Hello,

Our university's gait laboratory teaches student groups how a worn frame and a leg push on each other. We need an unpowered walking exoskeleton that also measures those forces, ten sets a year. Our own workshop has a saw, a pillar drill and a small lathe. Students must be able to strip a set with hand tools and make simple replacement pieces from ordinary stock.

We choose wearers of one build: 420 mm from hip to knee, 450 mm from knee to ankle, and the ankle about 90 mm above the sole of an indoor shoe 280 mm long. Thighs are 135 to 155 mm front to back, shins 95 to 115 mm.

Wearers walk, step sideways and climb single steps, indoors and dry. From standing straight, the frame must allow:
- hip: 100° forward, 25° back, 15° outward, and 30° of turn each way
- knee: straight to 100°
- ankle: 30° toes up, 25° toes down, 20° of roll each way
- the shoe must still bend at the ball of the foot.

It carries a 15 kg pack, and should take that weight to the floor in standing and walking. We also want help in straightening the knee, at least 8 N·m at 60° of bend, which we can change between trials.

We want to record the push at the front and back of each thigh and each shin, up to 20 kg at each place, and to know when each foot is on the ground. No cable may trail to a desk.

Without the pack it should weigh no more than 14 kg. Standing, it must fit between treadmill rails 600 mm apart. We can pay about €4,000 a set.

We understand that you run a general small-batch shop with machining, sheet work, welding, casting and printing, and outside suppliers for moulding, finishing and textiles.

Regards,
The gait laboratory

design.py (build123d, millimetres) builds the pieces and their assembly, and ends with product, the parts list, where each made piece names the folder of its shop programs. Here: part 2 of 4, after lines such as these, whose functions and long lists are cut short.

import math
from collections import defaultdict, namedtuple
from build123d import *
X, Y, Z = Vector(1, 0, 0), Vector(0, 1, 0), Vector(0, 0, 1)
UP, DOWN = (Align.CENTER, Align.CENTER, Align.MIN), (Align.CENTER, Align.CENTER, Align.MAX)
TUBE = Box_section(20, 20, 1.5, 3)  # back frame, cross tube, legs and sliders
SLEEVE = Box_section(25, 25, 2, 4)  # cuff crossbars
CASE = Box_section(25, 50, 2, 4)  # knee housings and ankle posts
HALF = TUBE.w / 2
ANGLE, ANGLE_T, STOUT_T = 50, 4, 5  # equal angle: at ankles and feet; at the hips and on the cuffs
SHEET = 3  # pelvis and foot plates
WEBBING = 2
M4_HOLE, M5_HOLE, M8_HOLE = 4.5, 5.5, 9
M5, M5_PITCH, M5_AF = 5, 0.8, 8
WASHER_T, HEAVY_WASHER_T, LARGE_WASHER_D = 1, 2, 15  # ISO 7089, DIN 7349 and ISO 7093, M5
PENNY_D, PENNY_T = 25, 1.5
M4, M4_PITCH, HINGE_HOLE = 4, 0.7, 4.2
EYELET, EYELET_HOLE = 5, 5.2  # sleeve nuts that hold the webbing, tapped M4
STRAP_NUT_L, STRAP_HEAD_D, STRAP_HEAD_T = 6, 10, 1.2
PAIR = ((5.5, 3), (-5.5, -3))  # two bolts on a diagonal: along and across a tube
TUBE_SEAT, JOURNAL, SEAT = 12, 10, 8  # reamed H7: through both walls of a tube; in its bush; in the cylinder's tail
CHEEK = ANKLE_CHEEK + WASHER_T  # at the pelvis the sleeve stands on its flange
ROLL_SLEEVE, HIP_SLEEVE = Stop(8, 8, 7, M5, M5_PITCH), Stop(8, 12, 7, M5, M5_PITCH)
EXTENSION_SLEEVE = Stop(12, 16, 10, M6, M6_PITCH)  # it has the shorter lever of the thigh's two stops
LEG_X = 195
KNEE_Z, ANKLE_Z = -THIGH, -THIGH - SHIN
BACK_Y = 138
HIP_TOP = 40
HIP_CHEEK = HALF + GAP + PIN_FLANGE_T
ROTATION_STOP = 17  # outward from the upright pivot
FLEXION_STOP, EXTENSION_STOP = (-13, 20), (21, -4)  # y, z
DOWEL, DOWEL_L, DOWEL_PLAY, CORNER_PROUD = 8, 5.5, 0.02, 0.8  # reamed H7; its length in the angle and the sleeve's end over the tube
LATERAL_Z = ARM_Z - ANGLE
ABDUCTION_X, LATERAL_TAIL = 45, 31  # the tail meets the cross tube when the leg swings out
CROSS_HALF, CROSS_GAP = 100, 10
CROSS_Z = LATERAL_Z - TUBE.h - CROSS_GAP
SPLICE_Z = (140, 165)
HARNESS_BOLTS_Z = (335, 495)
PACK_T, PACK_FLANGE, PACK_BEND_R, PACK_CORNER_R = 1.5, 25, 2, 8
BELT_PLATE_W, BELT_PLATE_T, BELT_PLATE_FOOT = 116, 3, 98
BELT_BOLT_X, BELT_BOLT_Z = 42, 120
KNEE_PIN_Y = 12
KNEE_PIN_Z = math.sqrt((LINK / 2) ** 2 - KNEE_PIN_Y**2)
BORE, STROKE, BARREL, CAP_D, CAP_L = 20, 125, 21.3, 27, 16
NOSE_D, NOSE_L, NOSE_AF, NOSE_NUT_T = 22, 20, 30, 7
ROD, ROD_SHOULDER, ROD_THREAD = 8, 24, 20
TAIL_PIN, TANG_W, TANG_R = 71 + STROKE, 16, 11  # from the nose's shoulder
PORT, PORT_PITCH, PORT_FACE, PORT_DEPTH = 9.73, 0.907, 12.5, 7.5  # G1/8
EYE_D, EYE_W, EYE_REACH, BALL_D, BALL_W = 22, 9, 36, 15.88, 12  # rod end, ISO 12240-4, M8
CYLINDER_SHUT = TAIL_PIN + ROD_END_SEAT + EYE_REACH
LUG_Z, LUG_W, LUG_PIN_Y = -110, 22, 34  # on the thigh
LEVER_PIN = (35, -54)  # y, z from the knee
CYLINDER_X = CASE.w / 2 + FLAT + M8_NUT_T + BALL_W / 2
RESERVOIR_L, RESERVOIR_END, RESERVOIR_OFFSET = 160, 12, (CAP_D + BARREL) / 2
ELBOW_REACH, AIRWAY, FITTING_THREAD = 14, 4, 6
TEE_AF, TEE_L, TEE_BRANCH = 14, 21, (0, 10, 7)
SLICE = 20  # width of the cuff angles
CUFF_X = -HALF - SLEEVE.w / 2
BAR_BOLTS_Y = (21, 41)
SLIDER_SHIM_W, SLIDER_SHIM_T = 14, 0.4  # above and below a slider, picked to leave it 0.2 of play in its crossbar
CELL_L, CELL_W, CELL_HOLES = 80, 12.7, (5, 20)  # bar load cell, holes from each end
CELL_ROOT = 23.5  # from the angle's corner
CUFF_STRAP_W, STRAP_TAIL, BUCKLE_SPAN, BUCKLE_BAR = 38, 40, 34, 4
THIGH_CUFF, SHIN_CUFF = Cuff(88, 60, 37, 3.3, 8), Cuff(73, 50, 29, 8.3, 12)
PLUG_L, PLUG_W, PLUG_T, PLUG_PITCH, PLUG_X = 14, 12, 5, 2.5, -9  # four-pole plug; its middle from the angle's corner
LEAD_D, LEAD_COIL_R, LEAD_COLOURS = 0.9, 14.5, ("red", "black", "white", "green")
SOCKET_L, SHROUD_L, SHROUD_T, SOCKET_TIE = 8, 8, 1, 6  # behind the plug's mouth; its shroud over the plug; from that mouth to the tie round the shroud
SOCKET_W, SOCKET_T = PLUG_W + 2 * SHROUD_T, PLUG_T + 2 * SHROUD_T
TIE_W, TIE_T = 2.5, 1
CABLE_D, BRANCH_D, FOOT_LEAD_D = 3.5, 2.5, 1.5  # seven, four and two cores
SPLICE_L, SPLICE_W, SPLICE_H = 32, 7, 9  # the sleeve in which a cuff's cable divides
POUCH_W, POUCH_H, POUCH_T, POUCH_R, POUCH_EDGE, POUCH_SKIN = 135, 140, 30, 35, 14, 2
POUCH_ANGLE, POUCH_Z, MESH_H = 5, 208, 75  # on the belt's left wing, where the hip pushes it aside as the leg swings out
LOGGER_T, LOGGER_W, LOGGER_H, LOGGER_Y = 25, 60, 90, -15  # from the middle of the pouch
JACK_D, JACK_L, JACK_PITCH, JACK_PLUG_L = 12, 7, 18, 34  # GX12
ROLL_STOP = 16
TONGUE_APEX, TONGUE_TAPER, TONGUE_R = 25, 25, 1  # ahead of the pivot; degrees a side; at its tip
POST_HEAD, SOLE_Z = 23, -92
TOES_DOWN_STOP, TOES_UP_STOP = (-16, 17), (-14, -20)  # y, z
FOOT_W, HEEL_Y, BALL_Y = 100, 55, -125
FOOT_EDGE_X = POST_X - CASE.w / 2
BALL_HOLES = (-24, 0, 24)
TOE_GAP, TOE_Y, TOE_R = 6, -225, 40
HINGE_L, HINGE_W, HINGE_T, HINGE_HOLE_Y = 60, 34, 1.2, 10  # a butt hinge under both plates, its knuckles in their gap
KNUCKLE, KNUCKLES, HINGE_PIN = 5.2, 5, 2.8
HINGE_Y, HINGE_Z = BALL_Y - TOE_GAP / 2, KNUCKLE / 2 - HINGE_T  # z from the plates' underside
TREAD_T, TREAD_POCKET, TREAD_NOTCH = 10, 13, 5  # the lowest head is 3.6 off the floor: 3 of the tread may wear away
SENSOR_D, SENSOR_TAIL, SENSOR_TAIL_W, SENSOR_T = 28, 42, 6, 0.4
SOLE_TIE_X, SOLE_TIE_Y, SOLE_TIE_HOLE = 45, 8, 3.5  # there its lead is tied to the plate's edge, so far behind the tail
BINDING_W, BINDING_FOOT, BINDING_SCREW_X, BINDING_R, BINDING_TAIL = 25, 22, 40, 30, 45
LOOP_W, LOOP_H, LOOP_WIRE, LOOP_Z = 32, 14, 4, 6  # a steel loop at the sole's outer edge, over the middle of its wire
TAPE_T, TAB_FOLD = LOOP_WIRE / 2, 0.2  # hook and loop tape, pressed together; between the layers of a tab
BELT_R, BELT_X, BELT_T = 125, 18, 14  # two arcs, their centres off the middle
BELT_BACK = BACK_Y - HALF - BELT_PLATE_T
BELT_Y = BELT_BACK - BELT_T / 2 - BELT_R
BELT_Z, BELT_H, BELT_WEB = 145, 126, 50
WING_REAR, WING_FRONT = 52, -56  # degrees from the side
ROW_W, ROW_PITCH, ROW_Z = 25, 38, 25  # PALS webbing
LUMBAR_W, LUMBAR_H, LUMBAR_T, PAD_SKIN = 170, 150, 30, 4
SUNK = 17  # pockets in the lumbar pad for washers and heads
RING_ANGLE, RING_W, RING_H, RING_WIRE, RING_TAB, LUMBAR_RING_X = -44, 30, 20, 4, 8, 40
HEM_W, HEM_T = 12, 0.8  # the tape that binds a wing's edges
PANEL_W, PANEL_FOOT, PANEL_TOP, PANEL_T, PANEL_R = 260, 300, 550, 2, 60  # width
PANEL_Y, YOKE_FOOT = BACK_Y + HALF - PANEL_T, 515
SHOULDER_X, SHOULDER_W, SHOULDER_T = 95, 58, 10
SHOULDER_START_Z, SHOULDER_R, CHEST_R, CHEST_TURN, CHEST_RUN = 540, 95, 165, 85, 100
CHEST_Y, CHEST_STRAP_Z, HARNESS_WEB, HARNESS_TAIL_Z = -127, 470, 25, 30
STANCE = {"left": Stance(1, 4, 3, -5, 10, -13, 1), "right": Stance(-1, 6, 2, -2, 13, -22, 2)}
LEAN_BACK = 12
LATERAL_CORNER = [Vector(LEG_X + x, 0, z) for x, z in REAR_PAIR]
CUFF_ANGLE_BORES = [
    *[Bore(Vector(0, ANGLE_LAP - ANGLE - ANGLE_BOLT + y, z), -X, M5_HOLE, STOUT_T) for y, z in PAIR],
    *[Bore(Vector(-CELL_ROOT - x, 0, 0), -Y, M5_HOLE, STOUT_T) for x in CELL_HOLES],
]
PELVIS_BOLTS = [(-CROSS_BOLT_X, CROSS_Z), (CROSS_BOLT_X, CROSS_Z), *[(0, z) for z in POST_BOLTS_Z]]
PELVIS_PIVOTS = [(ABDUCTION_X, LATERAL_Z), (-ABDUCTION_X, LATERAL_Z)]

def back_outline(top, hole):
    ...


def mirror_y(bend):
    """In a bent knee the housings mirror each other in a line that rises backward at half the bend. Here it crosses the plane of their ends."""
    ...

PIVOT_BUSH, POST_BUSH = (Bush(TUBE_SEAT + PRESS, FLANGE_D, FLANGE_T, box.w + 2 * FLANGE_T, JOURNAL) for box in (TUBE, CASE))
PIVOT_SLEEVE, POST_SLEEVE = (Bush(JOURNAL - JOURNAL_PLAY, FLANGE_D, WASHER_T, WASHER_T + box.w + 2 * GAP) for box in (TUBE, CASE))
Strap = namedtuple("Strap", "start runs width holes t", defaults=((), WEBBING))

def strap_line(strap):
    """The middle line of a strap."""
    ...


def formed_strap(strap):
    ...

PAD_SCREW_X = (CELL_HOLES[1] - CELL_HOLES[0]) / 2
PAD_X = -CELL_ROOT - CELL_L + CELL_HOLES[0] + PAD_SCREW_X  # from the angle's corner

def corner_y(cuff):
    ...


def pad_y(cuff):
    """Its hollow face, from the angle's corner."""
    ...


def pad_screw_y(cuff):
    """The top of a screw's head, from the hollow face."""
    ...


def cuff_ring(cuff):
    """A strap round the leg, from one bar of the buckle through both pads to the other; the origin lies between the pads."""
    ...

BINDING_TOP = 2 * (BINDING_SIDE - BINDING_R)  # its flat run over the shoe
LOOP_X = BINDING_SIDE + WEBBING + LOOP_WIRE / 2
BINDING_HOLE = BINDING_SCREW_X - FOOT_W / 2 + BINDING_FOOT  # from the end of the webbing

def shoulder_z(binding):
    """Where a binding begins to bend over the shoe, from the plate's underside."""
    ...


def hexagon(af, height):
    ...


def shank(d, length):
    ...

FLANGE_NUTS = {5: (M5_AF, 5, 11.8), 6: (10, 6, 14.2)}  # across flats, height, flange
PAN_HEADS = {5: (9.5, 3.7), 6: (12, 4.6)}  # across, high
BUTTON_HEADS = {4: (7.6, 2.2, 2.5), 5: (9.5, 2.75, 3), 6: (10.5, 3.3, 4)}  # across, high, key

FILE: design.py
def make_flange_nut(d):
    af, height, flange = FLANGE_NUTS[d]
    with BuildPart() as nut:
        add(hexagon(af, height))
        Cylinder(flange / 2, 1, align=UP)
        with Locations((0, 0, 1)):
            Cone(flange / 2, af / 2 - 0.1, 0.8, align=UP)
        Hole(d / 2)
    return nut.part


def make_wing_nut():
    with BuildPart() as nut:
        Cone(5, 4, 6.5, align=UP)
        with BuildSketch(Plane.XZ) as wings:
            Polygon((4, 2), (12.5, 8), (12.5, 13), (8, 13), (3.5, 6), align=None)
            fillet(wings.vertices().group_by(Axis.X)[-1], 2)
            mirror(about=Plane.YZ)
        extrude(amount=1, both=True)
        Hole(M5 / 2)
    return nut.part


def make_washer(bore, d, t):
    with BuildPart() as washer:
        Cylinder(d / 2, t, align=UP)
        Hole(bore / 2)
    return washer.part


def make_pan_screw(d, length):
    head, high = PAN_HEADS[d]
    with BuildPart() as screw:
        Cylinder(head / 2, high, align=UP)
        fillet(screw.edges().sort_by(Axis.Z)[-1], 0.42 * d)
        add(shank(d, length))
        with Locations((0, 0, high)):
            Box(head / 2, 1, 0.6 * high, align=DOWN, mode=Mode.SUBTRACT)
            Box(1, head / 2, 0.6 * high, align=DOWN, mode=Mode.SUBTRACT)
    return screw.part


def make_button_screw(d, length):
    head, high, key = BUTTON_HEADS[d]
    with BuildPart() as screw:
        with BuildSketch(Plane.XZ):
            with BuildLine():
                Polyline((head / 5, high), (0, high), (0, 0), (head / 2, 0), (head / 2, 0.4))
                RadiusArc((head / 2, 0.4), (head / 5, high), -d)
            make_face()
        revolve(axis=Axis.Z)
        add(shank(d, length))
        with BuildSketch(Plane.XY.offset(high)):
            RegularPolygon(key / 2, 6, major_radius=False)
        extrude(amount=-2, mode=Mode.SUBTRACT)
    return screw.part


def make_countersunk_screw(length):
    with BuildPart() as screw:
        Cone(2, 4.48, 2.48, align=DOWN)
        add(shank(4, length))
        with BuildSketch():
            RegularPolygon(1.25, 6, major_radius=False)
        extrude(amount=-1.8, mode=Mode.SUBTRACT)
    return screw.part


def make_strap_nut():
    """Its flat head seats on z = 0, and its tapped sleeve points to -z."""
    with BuildPart() as nut:
        Cylinder(STRAP_HEAD_D / 2, STRAP_HEAD_T, align=UP)
        Cylinder(EYELET / 2, STRAP_NUT_L, align=DOWN)
        Cylinder(M4 / 2, STRAP_NUT_L, align=DOWN, mode=Mode.SUBTRACT)
        with Locations((0, 0, STRAP_HEAD_T)):
            Box(STRAP_HEAD_D, 1, 0.6, align=DOWN, mode=Mode.SUBTRACT)
    return nut.part


def make_strap_screw():
    with BuildPart() as screw:
        Cylinder(STRAP_HEAD_D / 2, STRAP_HEAD_T, align=UP)
        add(shank(M4, STRAP_NUT_L))
        with Locations((0, 0, STRAP_HEAD_T)):
            Box(STRAP_HEAD_D, 1, 0.6, align=DOWN, mode=Mode.SUBTRACT)
    return screw.part


# ================================================================ bought units
TAIL_FACE = TANG_R - TAIL_PIN
PORTS_Z = (-CAP_L / 2, TAIL_FACE + CAP_L / 2)  # rod side, piston side


def cylinder_cap(z, port, chamber):
    """An end cap whose port faces one way, and is drilled through to the chamber that lies along +z (1) or -z (-1)."""
    with BuildPart() as cap:
        with Locations((0, 0, z)):
            Cylinder(CAP_D / 2, CAP_L)
        chamfer(cap.edges().filter_by(GeomType.CIRCLE), 0.5)
        with Locations(Plane(port * PORT_FACE + Z * z, z_dir=port)):
            Cylinder(7.6, CAP_D, align=UP, mode=Mode.SUBTRACT)
            Cylinder(PORT / 2, PORT_DEPTH, align=DOWN, mode=Mode.SUBTRACT)
        with Locations(Plane(port * (PORT_FACE - PORT_DEPTH + 0.7) + Z * z, z_dir=Z * chamber)):
            Cylinder(0.75, CAP_L, align=UP, mode=Mode.SUBTRACT)
    return cap.part


def make_cylinder_barrel():
    """With the rear cap and the tail. The nose's shoulder lies on z = 0 and the rod points to +z; the port faces +x, along the tail's pin."""
    with BuildPart() as barrel:
        with Locations((0, 0, TAIL_FACE)):
            Cylinder(TANG_R, 2 * TANG_R - 3, align=DOWN)
        with Locations(*[(way * TANG_W, 0, TAIL_FACE) for way in (-1, 1)]):
            Box(TANG_W, CAP_D, 2 * TANG_R, align=DOWN, mode=Mode.SUBTRACT)
        with Locations(Location((0, 0, -TAIL_PIN), (0, 90, 0))):
            Hole(SEAT / 2)
        with BuildSketch(Plane.XY.offset(-CAP_L)):
            Circle(BARREL / 2)
            Circle(BORE / 2, mode=Mode.SUBTRACT)
        extrude(amount=TAIL_FACE + 2 * CAP_L)
        add(cylinder_cap(PORTS_Z[1], X, 1))
    return barrel.part


def make_cylinder_head():
    """The front cap with its nose and nut; its port faces +y."""
    with BuildPart() as head:
        Cylinder(NOSE_D / 2, NOSE_L, align=UP)
        chamfer(head.edges().sort_by(Axis.Z)[-1], 0.9)
        add(hexagon(NOSE_AF, NOSE_NUT_T), rotation=(0, 0, 90))
        add(cylinder_cap(PORTS_Z[0], Y, -1))
        Hole(ROD / 2 + 0.04)
    return head.part


def make_cylinder_rod():
    """As it lies in the barrel when it is fully in."""
    low = TAIL_FACE + CAP_L
    with BuildPart() as rod:
        with Locations((0, 0, low)):
            Cylinder(BORE / 2 - 0.04, -CAP_L - STROKE - low, align=UP)
            Cylinder(ROD / 2, ROD_SHOULDER + ROD_THREAD - low, align=UP)
        chamfer(rod.edges().sort_by(Axis.Z)[-1], 0.75)
    return rod.part


def make_rod_end_body():
    with BuildPart() as body:
        Cylinder(EYE_D / 2, EYE_W, rotation=(0, 90, 0))
        fillet(body.edges().filter_by(GeomType.CIRCLE), 1.3)
        with Locations((0, 0, -EYE_REACH)):
            Cylinder(6.25, EYE_REACH - 9.5, align=UP)
            add(hexagon(14, 5), rotation=(0, 0, 90))
            Cylinder(ROD / 2, 18, align=UP, mode=Mode.SUBTRACT)
        Sphere(BALL_D / 2 + 0.03, mode=Mode.SUBTRACT)
    return body.part


def make_rod_end_ball():
    with BuildPart() as ball:
        Sphere(BALL_D / 2)
        Box(BALL_D, BALL_D, BALL_W, mode=Mode.INTERSECT)
        Hole(ROD / 2)
    return ball.part


def make_push_in_fitting():
    with BuildPart() as body:
        add(hexagon(13, 5))
        Cylinder(5, 14, align=UP)
        add(shank(PORT, FITTING_THREAD))
        Hole(2.05)
        with Locations((0, 0, 9)):
            Cylinder(3, 5, align=UP, mode=Mode.SUBTRACT)
            Cylinder(3.6, 2, align=UP, mode=Mode.SUBTRACT)  # holds the collar's lip
    return body.part


def make_fitting_collar():
    with BuildPart() as collar:
        with Locations((0, 0, 14)):
            Cylinder(5, 2.5, align=UP)
            Cylinder(2.95, 4, align=DOWN)
        with Locations((0, 0, 11)):
            Cylinder(3.55, 1, align=DOWN)
        chamfer(collar.edges().sort_by(Axis.Z)[-1], 0.4)
        Cylinder(2.05, 20, align=UP, mode=Mode.SUBTRACT)
    return collar.part


ELBOW_Z = RESERVOIR_OFFSET - PORT_FACE


def make_air_elbow():
    """Its swivel stud points to -z and its fixed stud to +x."""
    with BuildPart() as elbow:
        add(shank(PORT, FITTING_THREAD))
        add(hexagon(13, 5))
        Cylinder(5, ELBOW_Z, align=UP)
        with Locations(Plane((ELBOW_REACH, 0, ELBOW_Z), z_dir=-X)):
            add(shank(PORT, FITTING_THREAD))
            Cylinder(6, ELBOW_REACH + 6, align=UP)
            with Locations((0, 0, ELBOW_REACH)):
                Cylinder(AIRWAY / 2, ELBOW_REACH + FITTING_THREAD, align=DOWN, mode=Mode.SUBTRACT)
        with Locations((0, 0, ELBOW_Z + 1)):
            Cylinder(AIRWAY / 2 - 0.25, ELBOW_Z + 1 + FITTING_THREAD, align=DOWN, mode=Mode.SUBTRACT)
    return elbow.part


def make_air_reservoir():
    with BuildPart() as reservoir:
        Cylinder(BARREL / 2, RESERVOIR_L, align=UP)
        chamfer(reservoir.edges().filter_by(GeomType.CIRCLE), 1)
        Hole(AIRWAY / 2)
        with Locations((0, 0, RESERVOIR_END)):
            Cylinder(BORE / 2, RESERVOIR_L - 2 * RESERVOIR_END, align=UP, mode=Mode.SUBTRACT)
        with Locations((0, 0, 0), (0, 0, RESERVOIR_L - PORT_DEPTH)):
            Cylinder(PORT / 2, PORT_DEPTH, align=UP, mode=Mode.SUBTRACT)
    return reservoir.part


def make_fill_valve():
    """A tyre valve under its cap; its core is shut."""
    with BuildPart() as valve:
        with Locations((0, 0, 12)):
            Cylinder(4.5, 10, align=UP)
        fillet(valve.edges().sort_by(Axis.Z)[-1], 1.5)
        Cylinder(3.85, 12, align=UP)
        add(hexagon(11, 5))
        add(shank(PORT, FITTING_THREAD))
        Cylinder(AIRWAY / 2, 2 * FITTING_THREAD, mode=Mode.SUBTRACT)
    return valve.part


def make_air_tee():
    """Its swivel stud points to -z, and its ports face +z and +y."""
    with BuildPart() as tee:
        Box(TEE_AF, TEE_AF, TEE_L, align=UP)
        fillet(tee.edges().filter_by(Axis.Z), 2)
        add(shank(PORT, FITTING_THREAD))
        branch = Plane(TEE_BRANCH, z_dir=Y)
        with Locations(branch):
            Cylinder(6.5, branch.origin.Y, align=DOWN)
            Cylinder(AIRWAY / 2 - 0.25, branch.origin.Y, align=DOWN, mode=Mode.SUBTRACT)
        Hole(AIRWAY / 2)
        with Locations(branch, Plane.XY.offset(TEE_L)):
            Cylinder(PORT / 2, PORT_DEPTH, align=DOWN, mode=Mode.SUBTRACT)
    return tee.part


def make_safety_valve():
    """Its poppet is shut. Too much pressure lifts it, and so does a pull on the ring; the air leaves by the holes in its side."""
    with BuildPart() as valve:
        Cylinder(5.5, 22, align=UP)
        chamfer(valve.edges().sort_by(Axis.Z)[-1], 1)
        Cylinder(1.5, 27, align=UP)
        with Locations((0, 0, 31)):
            Torus(6.5, 0.6, rotation=(0, 90, 0))
        add(hexagon(13, 5))
        add(shank(PORT, FITTING_THREAD))
        Cylinder(AIRWAY / 2, 2 * FITTING_THREAD, mode=Mode.SUBTRACT)
        with Locations(Plane((0, 0, 9), z_dir=Y)):
            Hole(1.5)
    return valve.part


POTTING_L, POTTING_T = 24, 1.2


def make_load_cell():
    """Along -x from its root, which takes M5 screws; the free end takes M4."""
    with BuildPart() as cell:
        with Locations((-CELL_L / 2, 0, 0)):
            Box(POTTING_L, CELL_W + 2 * POTTING_T, CELL_W - 1)  # potting over the strain gauges
            fillet(cell.edges().filter_by(Axis.Z), POTTING_T - 0.1)
            Box(CELL_L, CELL_W, CELL_W)
            with GridLocations(7, 0, 2, 1):
                Hole(5)
        for from_end in CELL_HOLES:
            with Locations(Plane((-from_end, 0, 0), z_dir=Y)):
                Hole(M5 / 2)
            with Locations(Plane((from_end - CELL_L, 0, 0), z_dir=Y)):
                Hole(2)
    return cell.part


def make_cell_plug():
    """The leads enter at -x, and the mouth faces +x; two barbs key it and latch in its socket."""
    with BuildPart() as plug:
        Box(PLUG_L, PLUG_T, PLUG_W, align=(Align.CENTER, Align.MIN, Align.CENTER))
        with Locations(*[(PLUG_L / 2 - 2, PLUG_T, z) for z in (-3, 3)]):
            Box(4, 1.6, 1)
        with Locations(Plane((PLUG_L / 2, PLUG_T / 2, 0), x_dir=Z, z_dir=X)):
            with GridLocations(PLUG_PITCH, 0, len(LEAD_COLOURS), 1):
                Box(1.2, 1.2, 6, align=DOWN, mode=Mode.SUBTRACT)
    return plug.part


def make_cell_socket():
    """It lies on y = 0. Its shroud and pins point to -x, and one four-core cable is crimped in its back."""
    with BuildPart() as socket:
        with Locations((-SHROUD_L, 0, 0)):
            Box(SHROUD_L + SOCKET_L, SOCKET_T, SOCKET_W, align=(Align.MIN, Align.MIN, Align.CENTER))
        fillet(socket.edges().filter_by(Axis.X), 1)
        with Locations(*[(-2, SOCKET_T, z) for z in (-3, 3)]):
            Box(4.2, 3 * SHROUD_T, 1.2, mode=Mode.SUBTRACT)
        with Locations(Plane((0, SOCKET_T / 2, 0), x_dir=Z, z_dir=X)):
            Box(PLUG_W + 0.1, PLUG_T + 0.1, SHROUD_L, align=DOWN, mode=Mode.SUBTRACT)
            with GridLocations(PLUG_PITCH, 0, len(LEAD_COLOURS), 1):
                Box(1.1, 1.1, 5.5, align=DOWN)
    return socket.part


def make_splice_sleeve():
    """As shrunk over the soldered joints, with its glue set round the cables' jackets; it lies on z = 0, along y."""
    with BuildPart() as sleeve:
        Box(SPLICE_W, SPLICE_L, SPLICE_H, align=UP)
        fillet(sleeve.edges().filter_by(Axis.Y), 2.5)
        chamfer(sleeve.faces().filter_by(Axis.Y).edges(), 0.5)
    return sleeve.part


def cable_tie(bundle, head):
    """Drawn tight round a section that lies in the plane z = 0; its head stands on the plane given."""
    with BuildPart() as tie:
        with BuildSketch():
            add(bundle)
            offset(amount=TIE_T)
            add(bundle, mode=Mode.SUBTRACT)
        extrude(amount=TIE_W / 2, both=True)
        with Locations(head.offset(TIE_T / 2)):
            Box(4.7, 5, 3.6, align=UP)
        with Locations(head.offset(TIE_T)):
            Box(TIE_W + 0.2, 3, 3.6, align=UP, mode=Mode.SUBTRACT)  # the eye for its tail
    return tie.part


def make_cable_tie():
    """Round the leg of a cuff angle and its socket."""
    half = [(SLICE / 2, -STOUT_T), (SLICE / 2, 0), (SOCKET_W / 2, SOCKET_T)]
    with BuildSketch() as bundle:
        Polygon(*half, *[(-x, y) for x, y in reversed(half)], align=None)
    return cable_tie(bundle.sketch, Plane((SLICE / 2, -STOUT_T / 2, 0), x_dir=Z, z_dir=X))


def make_tube_tie(box, wide, high, x=0):
    """Round a tube, and what lies on its +y face about x."""
    half = [(0, box.w, -box.h / 2), (0, box.w, box.h / 2), (x, wide, box.h / 2 + high)]
    with BuildSketch() as bundle:
        Polygon(*[(middle + way * w / 2, y) for way in (1, -1) for middle, w, y in half[::way]], align=None)
        if box.r:
            fillet(bundle.vertices().group_by(Axis.Y)[0], box.r)
    return cable_tie(bundle.sketch, Plane((box.w / 2, 0, 0), x_dir=Z, z_dir=X))


def make_ankle_tie():
    """Round an ankle post, its foot angle and both leads."""
    return make_tube_tie(CASE._replace(w=CASE.w + ANGLE_T, r=0), 2 * FOOT_LEAD_D, FOOT_LEAD_D)


def make_sole_tie():
    """Through a hole of the plate, and round its edge and the leads beside it; its head lies in the tread's notch."""
    reach = FOOT_W / 2 + FOOT_LEAD_D - SOLE_TIE_X - TIE_T
    with BuildSketch() as bundle:
        with Locations((TIE_T, 0)):
            Rectangle(reach, SHEET, align=(Align.MIN, Align.MIN))
    return cable_tie(bundle.sketch, Plane((reach / 2, 0, 0), x_dir=Z, z_dir=-Y))


def make_reservoir_tie():
    with BuildSketch() as bundle:
        SlotCenterToCenter(RESERVOIR_OFFSET, BARREL)
    return cable_tie(bundle.sketch, Plane((0, -BARREL / 2, 0), x_dir=Z, z_dir=-Y))


def hinge_leaf(way, knuckles):
    """The pin lies on the x axis; the leaf reaches toward the heel (1) or the toes (-1)."""
    pitch, root = HINGE_L / KNUCKLES, KNUCKLE / 2 + 0.2
    with BuildPart() as leaf:
        with BuildSketch(Plane.XY.offset(-KNUCKLE / 2)):
            with Locations((0, way * (HINGE_W / 2 + root) / 2)):
                Rectangle(HINGE_L, HINGE_W / 2 - root)
            with Locations(*[(k * pitch, way * root / 2) for k in knuckles]):
                Rectangle(pitch - 0.15, root)
            with Locations(*[(x, way * HINGE_HOLE_Y) for x in BALL_HOLES]):
                Circle(HINGE_HOLE / 2, mode=Mode.SUBTRACT)
        extrude(amount=HINGE_T)
        with Locations(*[(k * pitch, 0, 0) for k in knuckles]):
            Cylinder(KNUCKLE / 2, pitch - 0.15, rotation=(0, 90, 0))
    return leaf.part


def make_foot_leaf():
    with BuildPart() as leaf:
        add(hinge_leaf(1, (-2, 0, 2)))
        Cylinder(HINGE_PIN / 2, HINGE_L, rotation=(0, 90, 0))
    return leaf.part


def make_toe_leaf():
    with BuildPart() as leaf:
        add(hinge_leaf(-1, (-1, 1)))
        Cylinder(HINGE_PIN / 2 + 0.03, HINGE_L, rotation=(0, 90, 0), mode=Mode.SUBTRACT)
    return leaf.part

def make_binding_tab():
    """Folded round the loop's lower bar; both ends lie under the plate's outer edge, on one screw."""
    bend = 3 * WEBBING
    down, under = LOOP_Z + WEBBING + TAB_FOLD - bend, BINDING_FOOT + 2 * WEBBING + LOOP_WIRE - bend
    runs = [BINDING_FOOT, (WEBBING, 90), LOOP_Z - WEBBING, (LOOP_WIRE / 2, -180), down, (bend, -90), under]
    tab = Strap(Plane((FOOT_W / 2 - BINDING_FOOT, 0, -WEBBING)), runs, BINDING_W)
    return formed_strap(tab._replace(holes=[(along, EYELET_HOLE) for along in (BINDING_HOLE, strap_line(tab).length - BINDING_HOLE)]))


def make_wire_loop():
    """It stands in the plane x = 0, on the middle of its lower bar."""
    with BuildSketch(Plane.YZ) as outline:
        RectangleRounded(LOOP_W, LOOP_H, LOOP_WIRE - 0.5, align=(Align.CENTER, Align.MIN))
    path = outline.sketch.wire()
    with BuildPart() as loop:
        with BuildSketch(Plane(path @ 0, z_dir=path % 0)):
            Circle(LOOP_WIRE / 2)
        sweep(path=path)
    return loop.part


def make_hook_tape():
    """Sewn on a binding's first layer, over the shoe; z = 0 where it begins to bend."""
    bend = (BINDING_R + WEBBING, 90)
    return formed_strap(Strap(Plane((LOOP_X, 0, 0), x_dir=Z, z_dir=-X), [bend, BINDING_TOP, bend], BINDING_W, t=TAPE_T))


def make_loop_tape():
    """Sewn under the end that comes back. It grips over 95 mm, and the tail lets the binding out for a shoe 10 higher with the same grip."""
    runs = [(BINDING_R + WEBBING + TAPE_T, 90), BINDING_TOP + BINDING_TAIL]
    return formed_strap(Strap(Plane((LOOP_X + TAPE_T, 0, 0), x_dir=Z, z_dir=-X), runs, BINDING_W, t=TAPE_T))


def make_foot_sensor():
    """The end of its tail is the origin."""
    with BuildPart() as sensor:
        with BuildSketch():
            Rectangle(SENSOR_TAIL, SENSOR_TAIL_W, align=(Align.MAX, Align.CENTER))
            with Locations((-SENSOR_TAIL, 0)):
                Circle(SENSOR_D / 2)
        extrude(amount=SENSOR_T / 2, both=True)
    return sensor.part


def make_buckle(width):
    """A closed quick-release buckle in the plane x = 0, with an upright bar at each end."""
    length, high, thick = BUCKLE_SPAN + BUCKLE_BAR, width + 8, 7
    with BuildPart() as buckle:
        with BuildSketch(Plane.YZ):
            RectangleRounded(length + 2, high, 4)
            with GridLocations(length, 0, 2, 1):
                Rectangle(2 * BUCKLE_BAR + 2 * WEBBING + 2, width + 1, mode=Mode.SUBTRACT)
            with GridLocations(0, high, 1, 2):
                Ellipse(6, 3)  # release levers
        extrude(amount=thick / 2, both=True)
        with GridLocations(0, BUCKLE_SPAN, 1, 2):
            Cylinder(BUCKLE_BAR / 2, width + 2)
        with Locations((-thick / 2, 4, 0)):
            Box(1.6, 0.6, high + 6, mode=Mode.SUBTRACT)  # where the halves part
    return buckle.part


def on_belt(angle, z, out=0):
    """A level plane on the middle line of the left half of the belt, or out from it: x points outward."""
    a = math.radians(angle)
    outward = Vector(math.cos(a), math.sin(a))
    return Plane(Vector(BELT_X, BELT_Y, z) + outward * (BELT_R + out), x_dir=outward, z_dir=Z)


def round_belt(section, start, end):
    """A section (x outward, y up, from the belt's middle line) carried round the left half."""
    at = on_belt(start, BELT_Z)
    with BuildPart() as band:
        revolve(Plane(at.origin, x_dir=at.x_dir, z_dir=-at.y_dir) * section, Axis((BELT_X, BELT_Y, 0), Z), end - start)
    return band.part


def belt_section(thick, high, radius, at=(0, 0)):
    with BuildSketch() as section:
        with Locations(at):
            RectangleRounded(thick, high, radius)
    return section.sketch


RING_Z = BELT_Z + BELT_H / 2 + RING_TAB
LUMBAR_RING = Plane((LUMBAR_RING_X, BELT_BACK - LUMBAR_T / 2, BELT_Z + LUMBAR_H / 2 + RING_TAB), x_dir=Y, z_dir=Z)


def make_belt():
    """Two padded wings with bound edges, rows of webbing and D-rings, a lumbar pad, and the webbing that closes them."""
    row = math.degrees(ROW_PITCH / (BELT_R + BELT_T / 2))
    with BuildPart() as belt:
        add(round_belt(belt_section(BELT_T, BELT_H, BELT_T / 2 - 1), WING_FRONT, WING_REAR))
        for way in (-1, 1):
            add(round_belt(belt_section(BELT_T + 2 * HEM_T, HEM_W, 4, (0, way * ((BELT_H - HEM_W) / 2 + HEM_T))), WING_FRONT, WING_REAR))
        add(round_belt(belt_section(BELT_T + 3 * HEM_T, BELT_H + 3 * HEM_T, 4), WING_REAR - 3, WING_REAR + 1))
        tip = on_belt(WING_FRONT, BELT_Z)
        with BuildSketch(Plane(tip.origin, x_dir=tip.y_dir, z_dir=tip.x_dir)):  # the wing narrows toward its tip
            Polygon((-1, -40), (-1, -BELT_H), (70, -BELT_H), (70, -BELT_H / 2 - 1), align=None)
            Polygon((-1, 42), (18, BELT_H / 2 + 1), (-1, BELT_H / 2 + 1), align=None)
        extrude(amount=45, both=True, mode=Mode.SUBTRACT)
        for z in (-ROW_Z, ROW_Z):
            for k in range(6):
                start = WING_REAR - 4 - (k + 1) * row
                add(round_belt(belt_section(4, ROW_W, 1, (BELT_T / 2, z)), start + 0.9, start + row))
            add(round_belt(belt_section(6, 2 * ROW_Z - 4, 2, (0, z)), WING_REAR - 2, 75))  # elastic band
        add(round_belt(belt_section(3, BELT_WEB, 1), -90, WING_FRONT + 2))
        for at in (on_belt(RING_ANGLE, RING_Z), LUMBAR_RING):
            with Locations(at):
                with Locations((0, 0, 3)):
                    Box(7, HARNESS_WEB, 16, align=DOWN)
            with BuildSketch(Plane(at.origin + Z * RING_H / 2, x_dir=at.y_dir, z_dir=at.x_dir)):
                RectangleRounded(RING_W + RING_WIRE, RING_H + RING_WIRE, 5)
                RectangleRounded(RING_W - RING_WIRE, RING_H - RING_WIRE, 1, mode=Mode.SUBTRACT)
            extrude(amount=RING_WIRE / 2, both=True)
        mirror(about=Plane.YZ)
        with BuildPart() as lumbar:
            with Locations((0, BELT_BACK - LUMBAR_T / 2, BELT_Z)):
                Box(LUMBAR_W, LUMBAR_T, LUMBAR_H)
            fillet(lumbar.edges().filter_by(Axis.Y), 30)
            fillet(lumbar.faces().sort_by(Axis.Y)[0].edges(), 16)
            fillet(lumbar.faces().sort_by(Axis.Y)[-1].edges(), 10)
        with Locations(*[Plane((x, BELT_BACK - PAD_SKIN, BELT_BOLT_Z), z_dir=-Y) for x in (-BELT_BOLT_X, BELT_BOLT_X)]):
            Cylinder(SUNK / 2, LUMBAR_T, align=UP, mode=Mode.SUBTRACT)
            Cylinder(M5_HOLE / 2, PAD_SKIN, align=DOWN, mode=Mode.SUBTRACT)
        with Locations(*[Plane((0, BELT_BACK, z), z_dir=-Y) for z in SPLICE_Z]):
            Cylinder(SUNK / 2, 6, align=UP, mode=Mode.SUBTRACT)
    return belt.part


BELT_OUTER = BELT_R + BELT_T / 2 + 2  # over its rows of webbing
POUCH_FACE = BELT_OUTER + POUCH_T
LOGGER_X = POUCH_FACE - POUCH_SKIN - LOGGER_T / 2  # the zip lies in this plane too
JACKS_Z = [(1.5 - k) * JACK_PITCH for k in range(4)]  # right shin, right thigh, left thigh, left shin


def pouch_bag():
    """The middle of the belt's left arc is the origin, and x points outward. The cables leave by a gap in the zip."""
    with BuildPart() as bag:
        for inset, mode in ((0, Mode.ADD), (POUCH_SKIN, Mode.SUBTRACT)):
            with BuildPart(mode=mode) as block:
                with BuildSketch(Plane.YZ.offset(POUCH_FACE - inset)):
                    RectangleRounded(POUCH_W - 2 * inset, POUCH_H - 2 * inset, POUCH_R - inset)
                extrude(amount=-2 * POUCH_T)
                fillet(block.faces().sort_by(Axis.X)[-1].edges(), POUCH_EDGE - inset)
                Cylinder(BELT_OUTER + inset, POUCH_H, rotation=(0, 0, 180), mode=Mode.SUBTRACT)
        with BuildSketch(Plane.YZ.offset(LOGGER_X)):  # zip
            RectangleRounded(POUCH_W + 2, POUCH_H + 2, POUCH_R + 1)
            RectangleRounded(POUCH_W - 2, POUCH_H - 2, POUCH_R - 1, mode=Mode.SUBTRACT)
        extrude(amount=2.5, both=True)
        with Locations((LOGGER_X, POUCH_W / 2, 0)):
            Box(CABLE_D + 3, 4 * POUCH_SKIN, len(JACKS_Z) * JACK_PITCH - 8, mode=Mode.SUBTRACT)
    return bag.part


def make_pouch():
    """The half that lies on the belt, with a pocket for the logger."""
    with BuildPart() as pouch:
        add(pouch_bag())
        split(bisect_by=Plane.YZ.offset(LOGGER_X), keep=Keep.BOTTOM)
        with BuildPart():
            with BuildSketch(Plane.YZ.offset(POUCH_FACE - POUCH_SKIN - 1)):
                with Locations((LOGGER_Y, 0)):
                    Rectangle(LOGGER_W + 2 * POUCH_SKIN, LOGGER_H + 2 * POUCH_SKIN)
            extrude(amount=-1.5 * POUCH_T)
            Cylinder(BELT_OUTER + 1, POUCH_H, rotation=(0, 0, 180), mode=Mode.SUBTRACT)
            with Locations((LOGGER_X, LOGGER_Y, 0)):
                Box(LOGGER_T, LOGGER_W, LOGGER_H, mode=Mode.SUBTRACT)
                Box(LOGGER_T, LOGGER_W, len(JACKS_Z) * JACK_PITCH, align=(Align.CENTER, Align.MIN, Align.CENTER), mode=Mode.SUBTRACT)
    return pouch.part


def make_pouch_flap():
    with BuildPart() as flap:
        add(pouch_bag())
        split(bisect_by=Plane.YZ.offset(LOGGER_X))
        with BuildSketch(Plane.YZ.offset(POUCH_FACE)) as mesh:  # outer pocket
            with Locations((0, POUCH_EDGE + 1 + (MESH_H - POUCH_H) / 2)):
                Rectangle(POUCH_W - 2 * POUCH_EDGE - 2, MESH_H)
            fillet(mesh.vertices().group_by(Axis.Y)[0], POUCH_R - POUCH_EDGE - 1)
        extrude(amount=1.5)
        with BuildSketch(Plane.XZ.offset(POUCH_W / 2)):  # zip pull
            with Locations((LOGGER_X + 4, 15)):
                SlotOverall(30, 7, rotation=90)
        extrude(amount=3)
    return flap.part


def make_logger():
    """Four sockets on its +y side; a switch and a card slot on its face, under the flap."""
    with BuildPart() as logger:
        Box(LOGGER_T, LOGGER_W, LOGGER_H)
        fillet(logger.edges().filter_by(Axis.Y), 3)
        with Locations(*[Plane((0, LOGGER_W / 2, z), z_dir=Y) for z in JACKS_Z]):
            Cylinder(JACK_D / 2, JACK_L, align=UP)
        with Locations(Plane.YZ.offset(LOGGER_T / 2)):
            with Locations((-12, 30)):
                Box(14, 7, 3, align=DOWN, mode=Mode.SUBTRACT)
                Box(4, 5, 3, align=(Align.MIN, Align.CENTER, Align.MAX))
            with Locations((12, 30)):
                Box(12, 1.5, 12, align=DOWN, mode=Mode.SUBTRACT)
    return logger.part


def make_logger_plug():
    """Its ring screws onto a socket that stands on z = 0."""
    with BuildPart() as plug:
        with Locations((0, 0, 1)):
            Cylinder(7.5, 10, align=UP)
            chamfer(plug.edges().filter_by(GeomType.CIRCLE), 0.5)
            Cylinder(6.5, JACK_PLUG_L - 9, align=UP)
        Cylinder(4.5, JACK_PLUG_L - 1, align=UP)
        with Locations((0, 0, JACK_PLUG_L)):
            Box(13, 7, 6, align=DOWN)  # cable clamp
        Cylinder(JACK_D / 2, JACK_L, align=UP, mode=Mode.SUBTRACT)
    return plug.part


def make_harness():
    """A back panel with a yoke, two padded shoulder straps with ladder locks, a chest strap, and webbing down to the belt's D-rings, with its tails."""
    # the webbing ends on the rings
    with BuildLine(Plane.YZ.offset(SHOULDER_X)) as path:
        over = JernArc((PANEL_Y - SHOULDER_T / 2, SHOULDER_START_Z), (0, 1), SHOULDER_R, 90)
        chest = JernArc(over @ 1, over % 1, CHEST_R, CHEST_TURN)
        Line(chest @ 1, chest @ 1 + (chest % 1) * CHEST_RUN)
    line = Wire(path.edges())

    def on_strap(along):
        """x across the strap, y down along it, z away from the wearer."""
        t = along / line.length
        return Plane(line @ t, x_dir=-X, z_dir=(line % t).cross(X))

    tip = on_strap(line.length)
    with BuildPart() as harness:
        with BuildSketch(Plane(line @ 0, x_dir=X, z_dir=line % 0)):
            RectangleRounded(SHOULDER_W, SHOULDER_T, SHOULDER_T / 2 - 1)
        sweep(path=line)
        with Locations(tip):
            Cylinder(SHOULDER_W / 2 - 1, SHOULDER_T - 1)
        with Locations(*[on_strap(along) for along in (245, 290, 335)]):
            Box(SHOULDER_W - 8, HARNESS_WEB, SHOULDER_T / 2 + 1.5, align=UP)  # bar tacks of webbing
        with BuildSketch(on_strap(215).offset(SHOULDER_T / 2 - 1)):
            RectangleRounded(RING_W + RING_WIRE, RING_H + RING_WIRE, 9)
            RectangleRounded(RING_W - RING_WIRE, RING_H - RING_WIRE, 5, mode=Mode.SUBTRACT)
        extrude(amount=RING_WIRE)
        lock = on_strap(line.length - 55).offset(SHOULDER_T / 2 - 1)
        with BuildSketch(lock):
            RectangleRounded(HARNESS_WEB + 7, 38, 4)
            with GridLocations(0, 12, 1, 2):
                Rectangle(HARNESS_WEB + 1, 4, mode=Mode.SUBTRACT)
        extrude(amount=7)
        ring = on_belt(RING_ANGLE, RING_Z + RING_H + RING_WIRE / 2)
        with BuildSketch(Plane(lock.from_local_coords((0, 0, 4)) + (line % 1) * 15, x_dir=X, z_dir=Z)):
            Rectangle(HARNESS_WEB, WEBBING)
        below_pad = Plane(tip.origin - Y * 11 + X * 6 - Z * 30, x_dir=X, z_dir=Z)
        with BuildSketch(below_pad):
            Rectangle(HARNESS_WEB, WEBBING)
        with BuildSketch(Plane(ring.origin, x_dir=ring.y_dir, z_dir=Z)):
            Rectangle(HARNESS_WEB - 2, WEBBING)
        loft(ruled=True)
        hanging = [on_belt(RING_ANGLE - 5, z, BELT_OUTER - BELT_R + WEBBING) for z in (RING_Z, HARNESS_TAIL_Z)]
        with BuildSketch(below_pad.offset(10), *[Plane(at.origin, x_dir=at.y_dir, z_dir=Z) for at in hanging]):
            Rectangle(HARNESS_WEB - 3, WEBBING)
        loft(ruled=True)
        with BuildSketch(Plane(LUMBAR_RING.origin + Z * (RING_H + RING_WIRE / 2)), Plane((LUMBAR_RING_X, PANEL_Y + PANEL_T / 2, PANEL_FOOT))):
            Rectangle(HARNESS_WEB - 2, WEBBING)
        loft(ruled=True)
        with Locations((BUCKLE_SPAN / 2 + BUCKLE_BAR / 2, CHEST_Y, CHEST_STRAP_Z)):
            Box(SHOULDER_X, 4, HARNESS_WEB, align=(Align.MIN, Align.CENTER, Align.CENTER))
        mirror(about=Plane.YZ)
        with BuildSketch(Plane.XZ.offset(-PANEL_Y)):
            with Locations((0, (YOKE_FOOT + PANEL_TOP) / 2)):
                RectangleRounded(PANEL_W, PANEL_TOP - YOKE_FOOT, 5)
        extrude(amount=SHOULDER_T + 1)
        extrude(Plane.XZ.offset(-PANEL_Y) * back_outline(PANEL_TOP, LARGE_WASHER_D + 0.5), amount=PANEL_T, dir=Y)
    return harness.part


# ================================================================ kinematics
def turned(at, axis, degrees):
    return Pos(at) * Location((0, 0, 0), Vector(axis), degrees) * Pos(-Vector(at))


def knee_turn(bend):
    """How the shin moves on the thigh. Two ellipses with the pivots as foci roll on each other, so each housing mirrors the other in their tangent."""
    return turned((0, mirror_y(bend), KNEE_Z), X, bend) if bend else Location()


def point(place, at):
    return (place * Pos(at)).position


def heading(place, way):
    return point(place, way) - place.position


Linkage = namedtuple("Linkage", "outer inner cylinder length")


def knee_linkage(bend):
    """How far both links and the cylinder point behind straight down, and the cylinder's length between its pins."""

    def span(upper, lower):
        way = point(knee_turn(bend), (0, lower[0], KNEE_Z + lower[1])) - Vector(0, *upper)
        return math.degrees(math.atan2(way.Y, -way.Z)), way.length

    outer, inner = (span((y, KNEE_Z + KNEE_PIN_Z), (-y, -KNEE_PIN_Z))[0] for y in (KNEE_PIN_Y, -KNEE_PIN_Y))
    return Linkage(outer, inner, *span((LUG_PIN_Y, LUG_Z), LEVER_PIN))


def free_swing(points, flank, taper=0):
    """Degrees that a bar turns before it meets one of the points (along it, across it); flank is the distance of its side from the pivot."""
    return taper + min(math.degrees(math.atan2(b, a) - math.asin(flank / math.hypot(a, b))) for a, b in points)


def nut_corners(along, across_):
    """Of an M5 nut whose flats lie along the bar."""
    r = M5_AF / math.sqrt(3)
    return [(along + r * math.cos(k * math.pi / 3), across_ + r * math.sin(k * math.pi / 3)) for k in range(6)]


def stop_flank(sleeve):
    return HALF + sleeve.d / 2


# The ranges that the stops leave, from standing straight. With the cuff where it is worn, a load cell's full scale gives the hip 53 N m either way:
# 3.7 kN on the extension stop, which bears 5.6, and 2.7 on the flexion stop, which bears 3.8, as does that of rotation (24 N m, 2.5 kN).
# The ankle's roll stop bears 26 N m. The knee's butting ends bear 35: they catch the end of a stride, and are no seat.
ADDUCTION = free_swing([(CROSS_HALF - ABDUCTION_X, HALF + CROSS_GAP)], HALF)  # 10 degrees
ABDUCTION = math.degrees(math.asin((HALF + CROSS_GAP) / math.hypot(LATERAL_TAIL, HALF)) - math.atan2(HALF, LATERAL_TAIL))  # 20
ROTATION = free_swing([(0, ROTATION_STOP)], stop_flank(HIP_SLEEVE))  # 35 each way
FLEXION = free_swing([(-FLEXION_STOP[1], -FLEXION_STOP[0])], stop_flank(HIP_SLEEVE))  # 111
EXTENSION = free_swing([(-EXTENSION_STOP[1], EXTENSION_STOP[0])], stop_flank(EXTENSION_SLEEVE))  # 31
ANKLE_ROLL = free_swing([(0, ROLL_STOP)], stop_flank(ROLL_SLEEVE))  # 29 each way
TOE_DROOP = 2 * math.degrees(math.atan2(TOE_GAP / 2, HINGE_Z + TREAD_T))  # 29, with no shoe in the bindings: the treads butt
TONGUE_FLANK = TONGUE_APEX * math.sin(math.radians(TONGUE_TAPER))
TOES_UP = free_swing(nut_corners(-TOES_UP_STOP[0], -TOES_UP_STOP[1]), TONGUE_FLANK, TONGUE_TAPER)  # 42
TOES_DOWN = free_swing(nut_corners(-TOES_DOWN_STOP[0], TOES_DOWN_STOP[1]), TONGUE_FLANK, TONGUE_TAPER)  # 32


def posed_leg(stance, pelvis):
    """The place of each of a leg's bodies, whose origin is the middle of its hip pivot when it stands straight; for ankle, foot and toe it is the ankle."""
    s, linkage = stance.side, knee_linkage(stance.knee)
    arm = pelvis * turned((s * ABDUCTION_X, BACK_Y, LATERAL_Z), -Y * s, stance.abduction) * Pos(s * LEG_X, 0, 0)
    hip = arm * Rot(0, 0, s * stance.rotation)
    thigh = hip * Rot(-stance.flexion, 0, 0)
    shin = thigh * knee_turn(stance.knee)
    ankle = shin * Pos(0, 0, ANKLE_Z) * Rot(0, -s * stance.roll, 0)
    foot = ankle * Rot(-stance.toes, 0, 0)
    barrel = thigh * Pos(s * CYLINDER_X, LUG_PIN_Y, LUG_Z) * Rot(180 + linkage.cylinder, 0, 0) * Pos(0, 0, TAIL_PIN)
    return {
        "arm": arm, "hip": hip, "thigh": thigh, "shin": shin, "ankle": ankle, "foot": foot, "toe": foot,
        "outer link": thigh * Pos(0, KNEE_PIN_Y, KNEE_Z + KNEE_PIN_Z) * Rot(linkage.outer, 0, 0),
        "inner link": thigh * Pos(0, -KNEE_PIN_Y, KNEE_Z + KNEE_PIN_Z) * Rot(linkage.inner, 0, 0),
        "barrel": barrel, "rod": barrel * Pos(0, 0, linkage.length - CYLINDER_SHUT),
    }


def lowest_corner(stance, pelvis):
    """Of a tread's outer edge."""
    foot = posed_leg(stance, pelvis)["foot"]
    return min((point(foot, (stance.side * FOOT_EDGE_X, y, SOLE_Z - SHEET - TREAD_T)) for y in (HEEL_Y, TOE_Y + TOE_R)), key=lambda corner: corner.Z)


def standing_pelvis():
    pelvis = Rot(-LEAN_BACK, 0, 0)
    for _ in range(3):
        left, right = (lowest_corner(stance, pelvis) for stance in STANCE.values())
        pelvis = Rot(0, math.degrees(math.atan2(left.Z - right.Z, left.X - right.X)), 0) * pelvis
    return Pos(0, 0, -lowest_corner(STANCE["left"], pelvis).Z) * pelvis


PELVIS = standing_pelvis()
LEGS = {leg: posed_leg(stance, PELVIS) for leg, stance in STANCE.items()}

# ================================================================ where each copy sits, and the order in which they go together
PLACES, BODIES = defaultdict(list), defaultdict(list)
JOINS, JOINTS, LOOPS, STOPS, CABLES, ORDER = [], [], [], [], [], []


class Frame:
    """Coordinates on one body, and the list of steps that its copies go into."""

    def __init__(self, body, place, steps):
        self.body, self.place, self.steps = body, place, steps

    def moved(self, by):
        return Frame(self.body, self.place * by, self.steps)

    def into(self, steps):
        return Frame(self.body, self.place, steps)

    def at(self, xyz):
        return list(point(self.place, xyz))

    def way(self, xyz):
        return list(heading(self.place, xyz))

    def copy(self, piece, at=(0, 0, 0), z=Z, x=None):
        PLACES[piece].append(self.place * Plane(at, x_dir=x, z_dir=z).location)
        BODIES[self.body].append(f"{piece}-{len(PLACES[piece])}")
        return BODIES[self.body][-1]

    def step(self, copies, comes=None, travel=30, **how):
        self.steps.append({"put": copies, **({"from": self.way(comes), "travel": travel} if comes else {}), **how})
        return copies

    def put(self, piece, at=(0, 0, 0), z=Z, x=None, **step):
        return self.step([self.copy(piece, at, z, x)], **step)[0]

    def each(self, piece, spots, z, comes=None, travel=None, x=None):
        """Copies that point along z, all in one step; they come from there unless told otherwise."""
        travel = travel or (int(piece.rpartition("x")[2]) + 5 if "x" in piece.split()[-1] else 15)
        return self.step([self.copy(piece, at, z, x) for at in spots], comes or z, travel)

    def bolts(self, bolt, spots, way, grip, nut="Flange nut M5", x=None):
        """Bolts whose heads bear at the spots and whose shanks point along way, and their nuts."""
        self.each(bolt, spots, -way)
        return self.each(nut, [Vector(at) + way * grip for at in spots], way, travel=25, x=x)

    def group(self, name):
        steps = []
        ORDER.append({"group": name, "steps": steps})
        return self.into(steps)

    def press(self, tube, centre, way, piece="Pivot bush", size=PIVOT_BUSH):
        """A bush is pressed through both walls of a tube, until its flange seats."""
        bush = self.put(piece, Vector(centre) - way * size.length / 2, way, comes=-way)
        JOINS.append([bush, tube, "press"])

    def corner_sleeves(self, tube, spots, way):
        """Pressed through one wall of a tube, until their shoulders seat on the other; the spots lie on the tube's middle."""
        sleeves = self.each("Corner sleeve", [at - way * (HALF + CORNER_PROUD) for at in spots], way, -way, 30)
        JOINS.extend([sleeve, tube, "press"] for sleeve in sleeves)

    def sleeve(self, centre, way, piece="Pivot sleeve", size=PIVOT_SLEEVE):
        """Greased, and with its flange on the bush's."""
        self.put(piece, Vector(centre) - way * (size.length + size.flange_t) / 2, way, comes=-way, travel=40)

    def locked(self, at, way, washer="Large washer M5"):
        """A washer and a lock nut on the end of a bolt."""
        self.each(washer, [at], way, travel=25)
        self.each("Lock nut M5", [Vector(at) + way * WASHER_T], way, travel=25)

    def tie(self, piece, at, along, face, *held):
        """A cable tie round pieces that run along one way; the cables lie on the face given."""
        tie = self.put(piece, at, along, face.cross(along), in_place="tied")
        JOINS.extend([tie, copy, "tie"] for copy in held)

    def route(self, side, *points):
        """Places and headings of a cable on this body; x counts outward on the side given."""
        flipped = lambda x, y, z: Vector(side * x, y, z)
        return [[self.body, self.at(flipped(*at)), self.way(flipped(*way).normalized())] for at, way in points]


def hinge(name, on, moves, at, axis, low=None, high=None, pose=0, stops=(), **more):
    joint = {"name": name, "type": "hinge", "on": on.body, "moves": moves.body, "at": on.at(at), "axis": on.way(axis), **more}
    if low is not None:
        joint.update(range=[math.ceil(10 * (low - pose)) / 10, math.floor(10 * (high - pose)) / 10], holds_by="load")
        STOPS.extend({"joint": name, "at": end, "between": pair} for end, pair in zip(joint["range"], stops))
    JOINTS.append(joint)


def lay_pelvis():
    """Built up from the front cheek, on its bolts. Gives the frame, the post, the cross tube and both lateral tubes."""
    pelvis = Frame("pelvis", PELVIS, ORDER)
    spots = lambda holes, y: [(x, BACK_Y + y, z) for x, z in holes]
    pelvis.put("Pelvis plate", (0, BACK_Y - CHEEK, 0), -Y, X)
    pelvis.each("Washer M5", spots(PELVIS_BOLTS + PELVIS_PIVOTS, -CHEEK - SHEET), -Y)
    pelvis.each("Bolt M5x40", spots(PELVIS_BOLTS + PELVIS_PIVOTS, -CHEEK - SHEET - WASHER_T), -Y)
    pelvis.each("Heavy washer M5", spots(PELVIS_BOLTS, -CHEEK), Y, travel=40)
    pelvis.each("Pivot sleeve", spots(PELVIS_PIVOTS, -CHEEK), Y, travel=40)
    cross = pelvis.put("Cross tube", (0, BACK_Y, CROSS_Z), x=X, comes=Y, travel=40)
    post = pelvis.put("Back post", (0, BACK_Y, 0), x=X, comes=Y, travel=40)
    laterals = {}
    for leg, stance in STANCE.items():
        s, bench = stance.side, Frame(f"{leg} arm", LEGS[leg]["arm"], ORDER).group(f"{leg} lateral tube")
        laterals[leg] = bench.put("Lateral tube", (-s * LEG_X, BACK_Y, LATERAL_Z), Z * s, X * s)
        bench.press(laterals[leg], (s * (ABDUCTION_X - LEG_X), BACK_Y, LATERAL_Z), Y)
        bench.moved(Pos(-LEG_X, BACK_Y, LATERAL_Z)).corner_sleeves(laterals[leg], LATERAL_CORNER, -Y)
        pelvis.step([f"@{leg} lateral tube"], Y, 40)
    pelvis.each("Heavy washer M5", spots(PELVIS_BOLTS, HALF), Y, travel=20)
    pelvis.each("Large washer M5", spots(PELVIS_PIVOTS, CHEEK - WASHER_T), Y, travel=20)
    pelvis.put("Pelvis plate", (0, BACK_Y + CHEEK + SHEET, 0), -Y, X, comes=Y, travel=20)
    pelvis.each("Flange nut M5", spots(PELVIS_BOLTS, CHEEK + SHEET), Y)
    for at in spots(PELVIS_PIVOTS, CHEEK + SHEET):
        pelvis.locked(at, Y, "Washer M5")
    return pelvis, post, cross, laterals


def lay_back(pelvis):
    rear = BACK_Y + HALF + TUBE.h
    pelvis.put("Back tube", (0, rear - HALF, 0), x=X, comes=Y)
    pelvis.put("Belt plate", (0, BACK_Y - HALF, 0), -Y, X, comes=-Y)
    pelvis.each("Washer M5", [(0, BELT_BACK, z) for z in SPLICE_Z], -Y)
    pelvis.bolts("Bolt M5x50", [(0, BELT_BACK - WASHER_T, z) for z in SPLICE_Z], Y, WASHER_T + rear - BELT_BACK)
    pelvis.put("Pack plate", (0, rear, 0), Y, -X, comes=Y)
    pelvis.step([pelvis.copy("Belt", x=X), pelvis.copy("Belt buckle", (0, BELT_Y - BELT_R, BELT_Z), Z, Y)], -Y, 40)
    spots = [Vector(x, BELT_BACK - PAD_SKIN, BELT_BOLT_Z) for x in (-BELT_BOLT_X, BELT_BOLT_X)]
    pelvis.each("Large washer M5", spots, -Y, travel=30)
    pelvis.bolts("Pan screw with thread lock M5x16", [at - Y * WASHER_T for at in spots], Y, WASHER_T + PAD_SKIN + BELT_PLATE_T)
    harness, _ = pelvis.step([pelvis.copy("Harness", x=X), pelvis.copy("Chest buckle", (0, CHEST_Y, CHEST_STRAP_Z), Z, Y)], -Y, 40)
    JOINS.append([pelvis.put("Back cushion", (0, PANEL_Y, 0), -Y, X, comes=-Y), harness, "glue"])
    # A thick washer lies in each hole of the harness's panel, so that the bolts of the pack plate clamp through steel and not through cloth
    spots = [Vector(0, PANEL_Y, z) for z in HARNESS_BOLTS_Z]
    pelvis.each("Heavy washer M5", spots, Y, -Y, 30)
    pelvis.each("Penny washer M5", spots, -Y, travel=30)
    pelvis.each("Bolt M5x35", [at - Y * PENNY_T for at in spots], -Y)
    for z in HARNESS_BOLTS_Z:
        pelvis.locked((0, rear + PACK_T, z), Y, "Washer M5")


def lay_stop(frame, at, way, t, sleeve="Stop sleeve", d=M5):
    """A screw through an angle of thickness t, whose sleeve stands in the way of the tube that turns there."""
    frame.each(f"Pan screw with thread lock M{d}x25", [at], -way)
    return frame.put(sleeve, Vector(at) + way * t, way, comes=way)


def lay_hip_pin(bench, angle, pin, at, way):
    JOINS.append([bench.put(pin, at, way, comes=way, travel=60), angle, "press"])
    bench.each("Thin nut with thread lock M10x1", [at - way * STOUT_T], -way, travel=50, x=Y)


def lay_hip_angle(bench, s):
    """The upright pin and its stop go in first, while tools still reach them. Gives the stops of rotation, flexion and extension."""
    out, wall = X * s, -s * (HIP_CHEEK + STOUT_T)
    angle = bench.put("Left hip angle" if s > 0 else "Right hip angle", x=X)
    lay_hip_pin(bench, angle, "Rotation pin", Z * HIP_TOP, Z)
    rotation_stop = lay_stop(bench, (s * ROTATION_STOP, 0, HIP_TOP - STOUT_T), Z, STOUT_T, "Hip stop sleeve")
    lay_hip_pin(bench, angle, "Flexion pin", -out * HIP_CHEEK, out)
    return (
        rotation_stop,
        lay_stop(bench, (wall, *FLEXION_STOP), out, STOUT_T, "Hip stop sleeve"),
        lay_stop(bench, (wall, *EXTENSION_STOP), out, STOUT_T, "Extension stop sleeve", EXTENSION_SLEEVE.thread),
    )


def lay_connector(frame, name):
    """A plug latched in its socket, which lies on the frame's y = 0; the plug's mouth is at the origin and faces +x. Gives the socket."""
    return frame.step([frame.copy(f"{name} plug", (-PLUG_L / 2, SHROUD_T, 0), Z, X), frame.copy(f"{name} socket", x=X)], Y)[1]


def lay_cuff_arm(arm, cuff, name):
    """A slider with its angle, load cell, pad and plug, along +y from the crossbar's middle."""
    slider = arm.put(f"{name} slider", x=X)
    for way, z in ((Z, HALF), (-Z, -HALF - SLIDER_SHIM_T)):
        JOINS.append([arm.put("Slider shim", (0, 0, z), x=X, comes=way), slider, "glue"])
    corner = arm.moved(Pos(-HALF, corner_y(cuff), 0))
    angle = corner.put("Cuff angle", x=X, comes=-X)
    bolt = "Bolt M5x35" if cuff is THIGH_CUFF else "Bolt M5x45"
    corner.bolts(bolt, [hole.at - X * STOUT_T for hole in CUFF_ANGLE_BORES[:2]], X, STOUT_T + TUBE.w)
    corner.put("Load cell", (-CELL_ROOT, -STOUT_T - CELL_W / 2, 0), Z, X, comes=-Y)
    corner.each("Pan screw with thread lock M5x16", [hole.at for hole in CUFF_ANGLE_BORES[2:]], Y)
    hollow = corner.moved(Pos(PAD_X, pad_y(cuff), 0))
    pad = hollow.put(f"{name} pad", x=X, comes=-Y)
    hollow.each("Pad screw with nylon patch M4x16", [(x, pad_screw_y(cuff), 0) for x in (-PAD_SCREW_X, PAD_SCREW_X)], -Y, travel=30)
    JOINS.append([hollow.put(f"{name} liner", x=X, comes=-Y), pad, "glue"])
    mouth = corner.moved(Pos(PLUG_X + PLUG_L / 2, 0, 0))
    mouth.tie("Cable tie", (-SOCKET_TIE, 0, 0), -X, Y, lay_connector(mouth, "Cell"), angle)
    for k, colour in enumerate(LEAD_COLOURS):
        CABLES.append({"d": LEAD_D, "finish": f"{colour} plastic", "through": cell_lead(corner, (1.5 - k) * PLUG_PITCH, LEAD_COIL_R + k)})


def cell_lead(corner, z, radius):
    """From the potting along the cell, in a loop round its root, and into the plug."""
    face, middle = -STOUT_T - CELL_W, -STOUT_T - CELL_W / 2 + 3
    through = [((-CELL_ROOT - (CELL_L - POTTING_L) / 2, face - 0.9, z), X), ((-CELL_ROOT - 20, face - 2.5, z + 1), X)]
    for k in range(1, 9):
        a = math.pi * (1 - k / 3)
        through.append(((-CELL_ROOT - 16 + 1.5 * k, middle + radius * math.cos(a), radius * math.sin(a)), Vector(0.1, math.sin(a), -math.cos(a)).normalized()))
    through.append(((PLUG_X - PLUG_L / 2, SOCKET_T / 2, z), X))
    return [[corner.body, corner.at(at), corner.way(way)] for at, way in through]

def lay_cuff(leg, s, z, cuff, name):
    """Gives the crossbar."""
    bar = leg.moved(Pos(s * CUFF_X, 0, z))
    crossbar = bar.put("Cuff crossbar", x=X, comes=-X * s)
    leg.bolts("Bolt M5x65", [(s * (CUFF_X - SLEEVE.w / 2), y, z + dz) for dz, y in PAIR], X * s, SLEEVE.w + TUBE.w)
    for end, way in (("rear", 1), ("front", -1)):
        title = f"{leg.body} {end} cuff arm"
        lay_cuff_arm(bar.moved(Plane((0, 0, 0), x_dir=X * s, z_dir=Z * s * way).location).group(title), cuff, name)
        bar.step([f"@{title}"], Y * way, 45)
    first, second = BAR_BOLTS_Y
    bar.bolts("Bolt M5x35", [(0, y, SLEEVE.h / 2) for y in BAR_BOLTS_Y], -Z, SLEEVE.h)
    # The lock nut only seats, and leaves the fork its play: with the wing nut's bolt drawn, the front arm swings out by hand and the strap runs through its pad.
    bar.bolts("Bolt M5x35", [(0, -first, SLEEVE.h / 2)], -Z, SLEEVE.h, "Lock nut M5")
    bar.bolts("Bolt M5x40", [(0, -second, SLEEVE.h / 2)], -Z, SLEEVE.h, "Wing nut M5", x=Y)
    ring = bar.moved(Plane((s * (PAD_X - HALF), 0, 0), x_dir=X * s, z_dir=Z * s).location)
    ring.put("Cuff buckle", (cuff_ring(cuff).buckle_x, 0, 0), Z, X, comes=Z)
    ring.put(f"{name} strap", x=X, in_place="threaded")
    return crossbar


def lay_binding(sole, s, name, binding):
    """Gives the strap."""
    across_ = sole.moved(Plane((0, binding.y, 0), x_dir=X * s, z_dir=Z).location)
    across_.step([across_.copy("Binding tab", x=X), across_.copy("Wire loop", (LOOP_X, 0, LOOP_Z), x=X)], X)
    strap = across_.put(f"{name} strap", x=X, in_place="threaded")
    for way, t, washer, washer_t in ((1, 2 * WEBBING + TAB_FOLD, "Large washer M5", WASHER_T), (-1, WEBBING, "Heavy washer M5", HEAVY_WASHER_T)):
        across_.each(washer, [(way * BINDING_SCREW_X, 0, -t)], -Z)
        across_.each("Strap nut", [(way * BINDING_SCREW_X, 0, -t - washer_t)], -Z)
        across_.each("Strap screw", [(way * BINDING_SCREW_X, 0, SHEET)], Z)
    tapes = across_.step([across_.copy(tape, (0, 0, shoulder_z(binding)), x=X) for tape in ("Hook tape", "Loop tape")], Y)
    JOINS.extend([tape, strap, "sew"] for tape in tapes)
    return strap
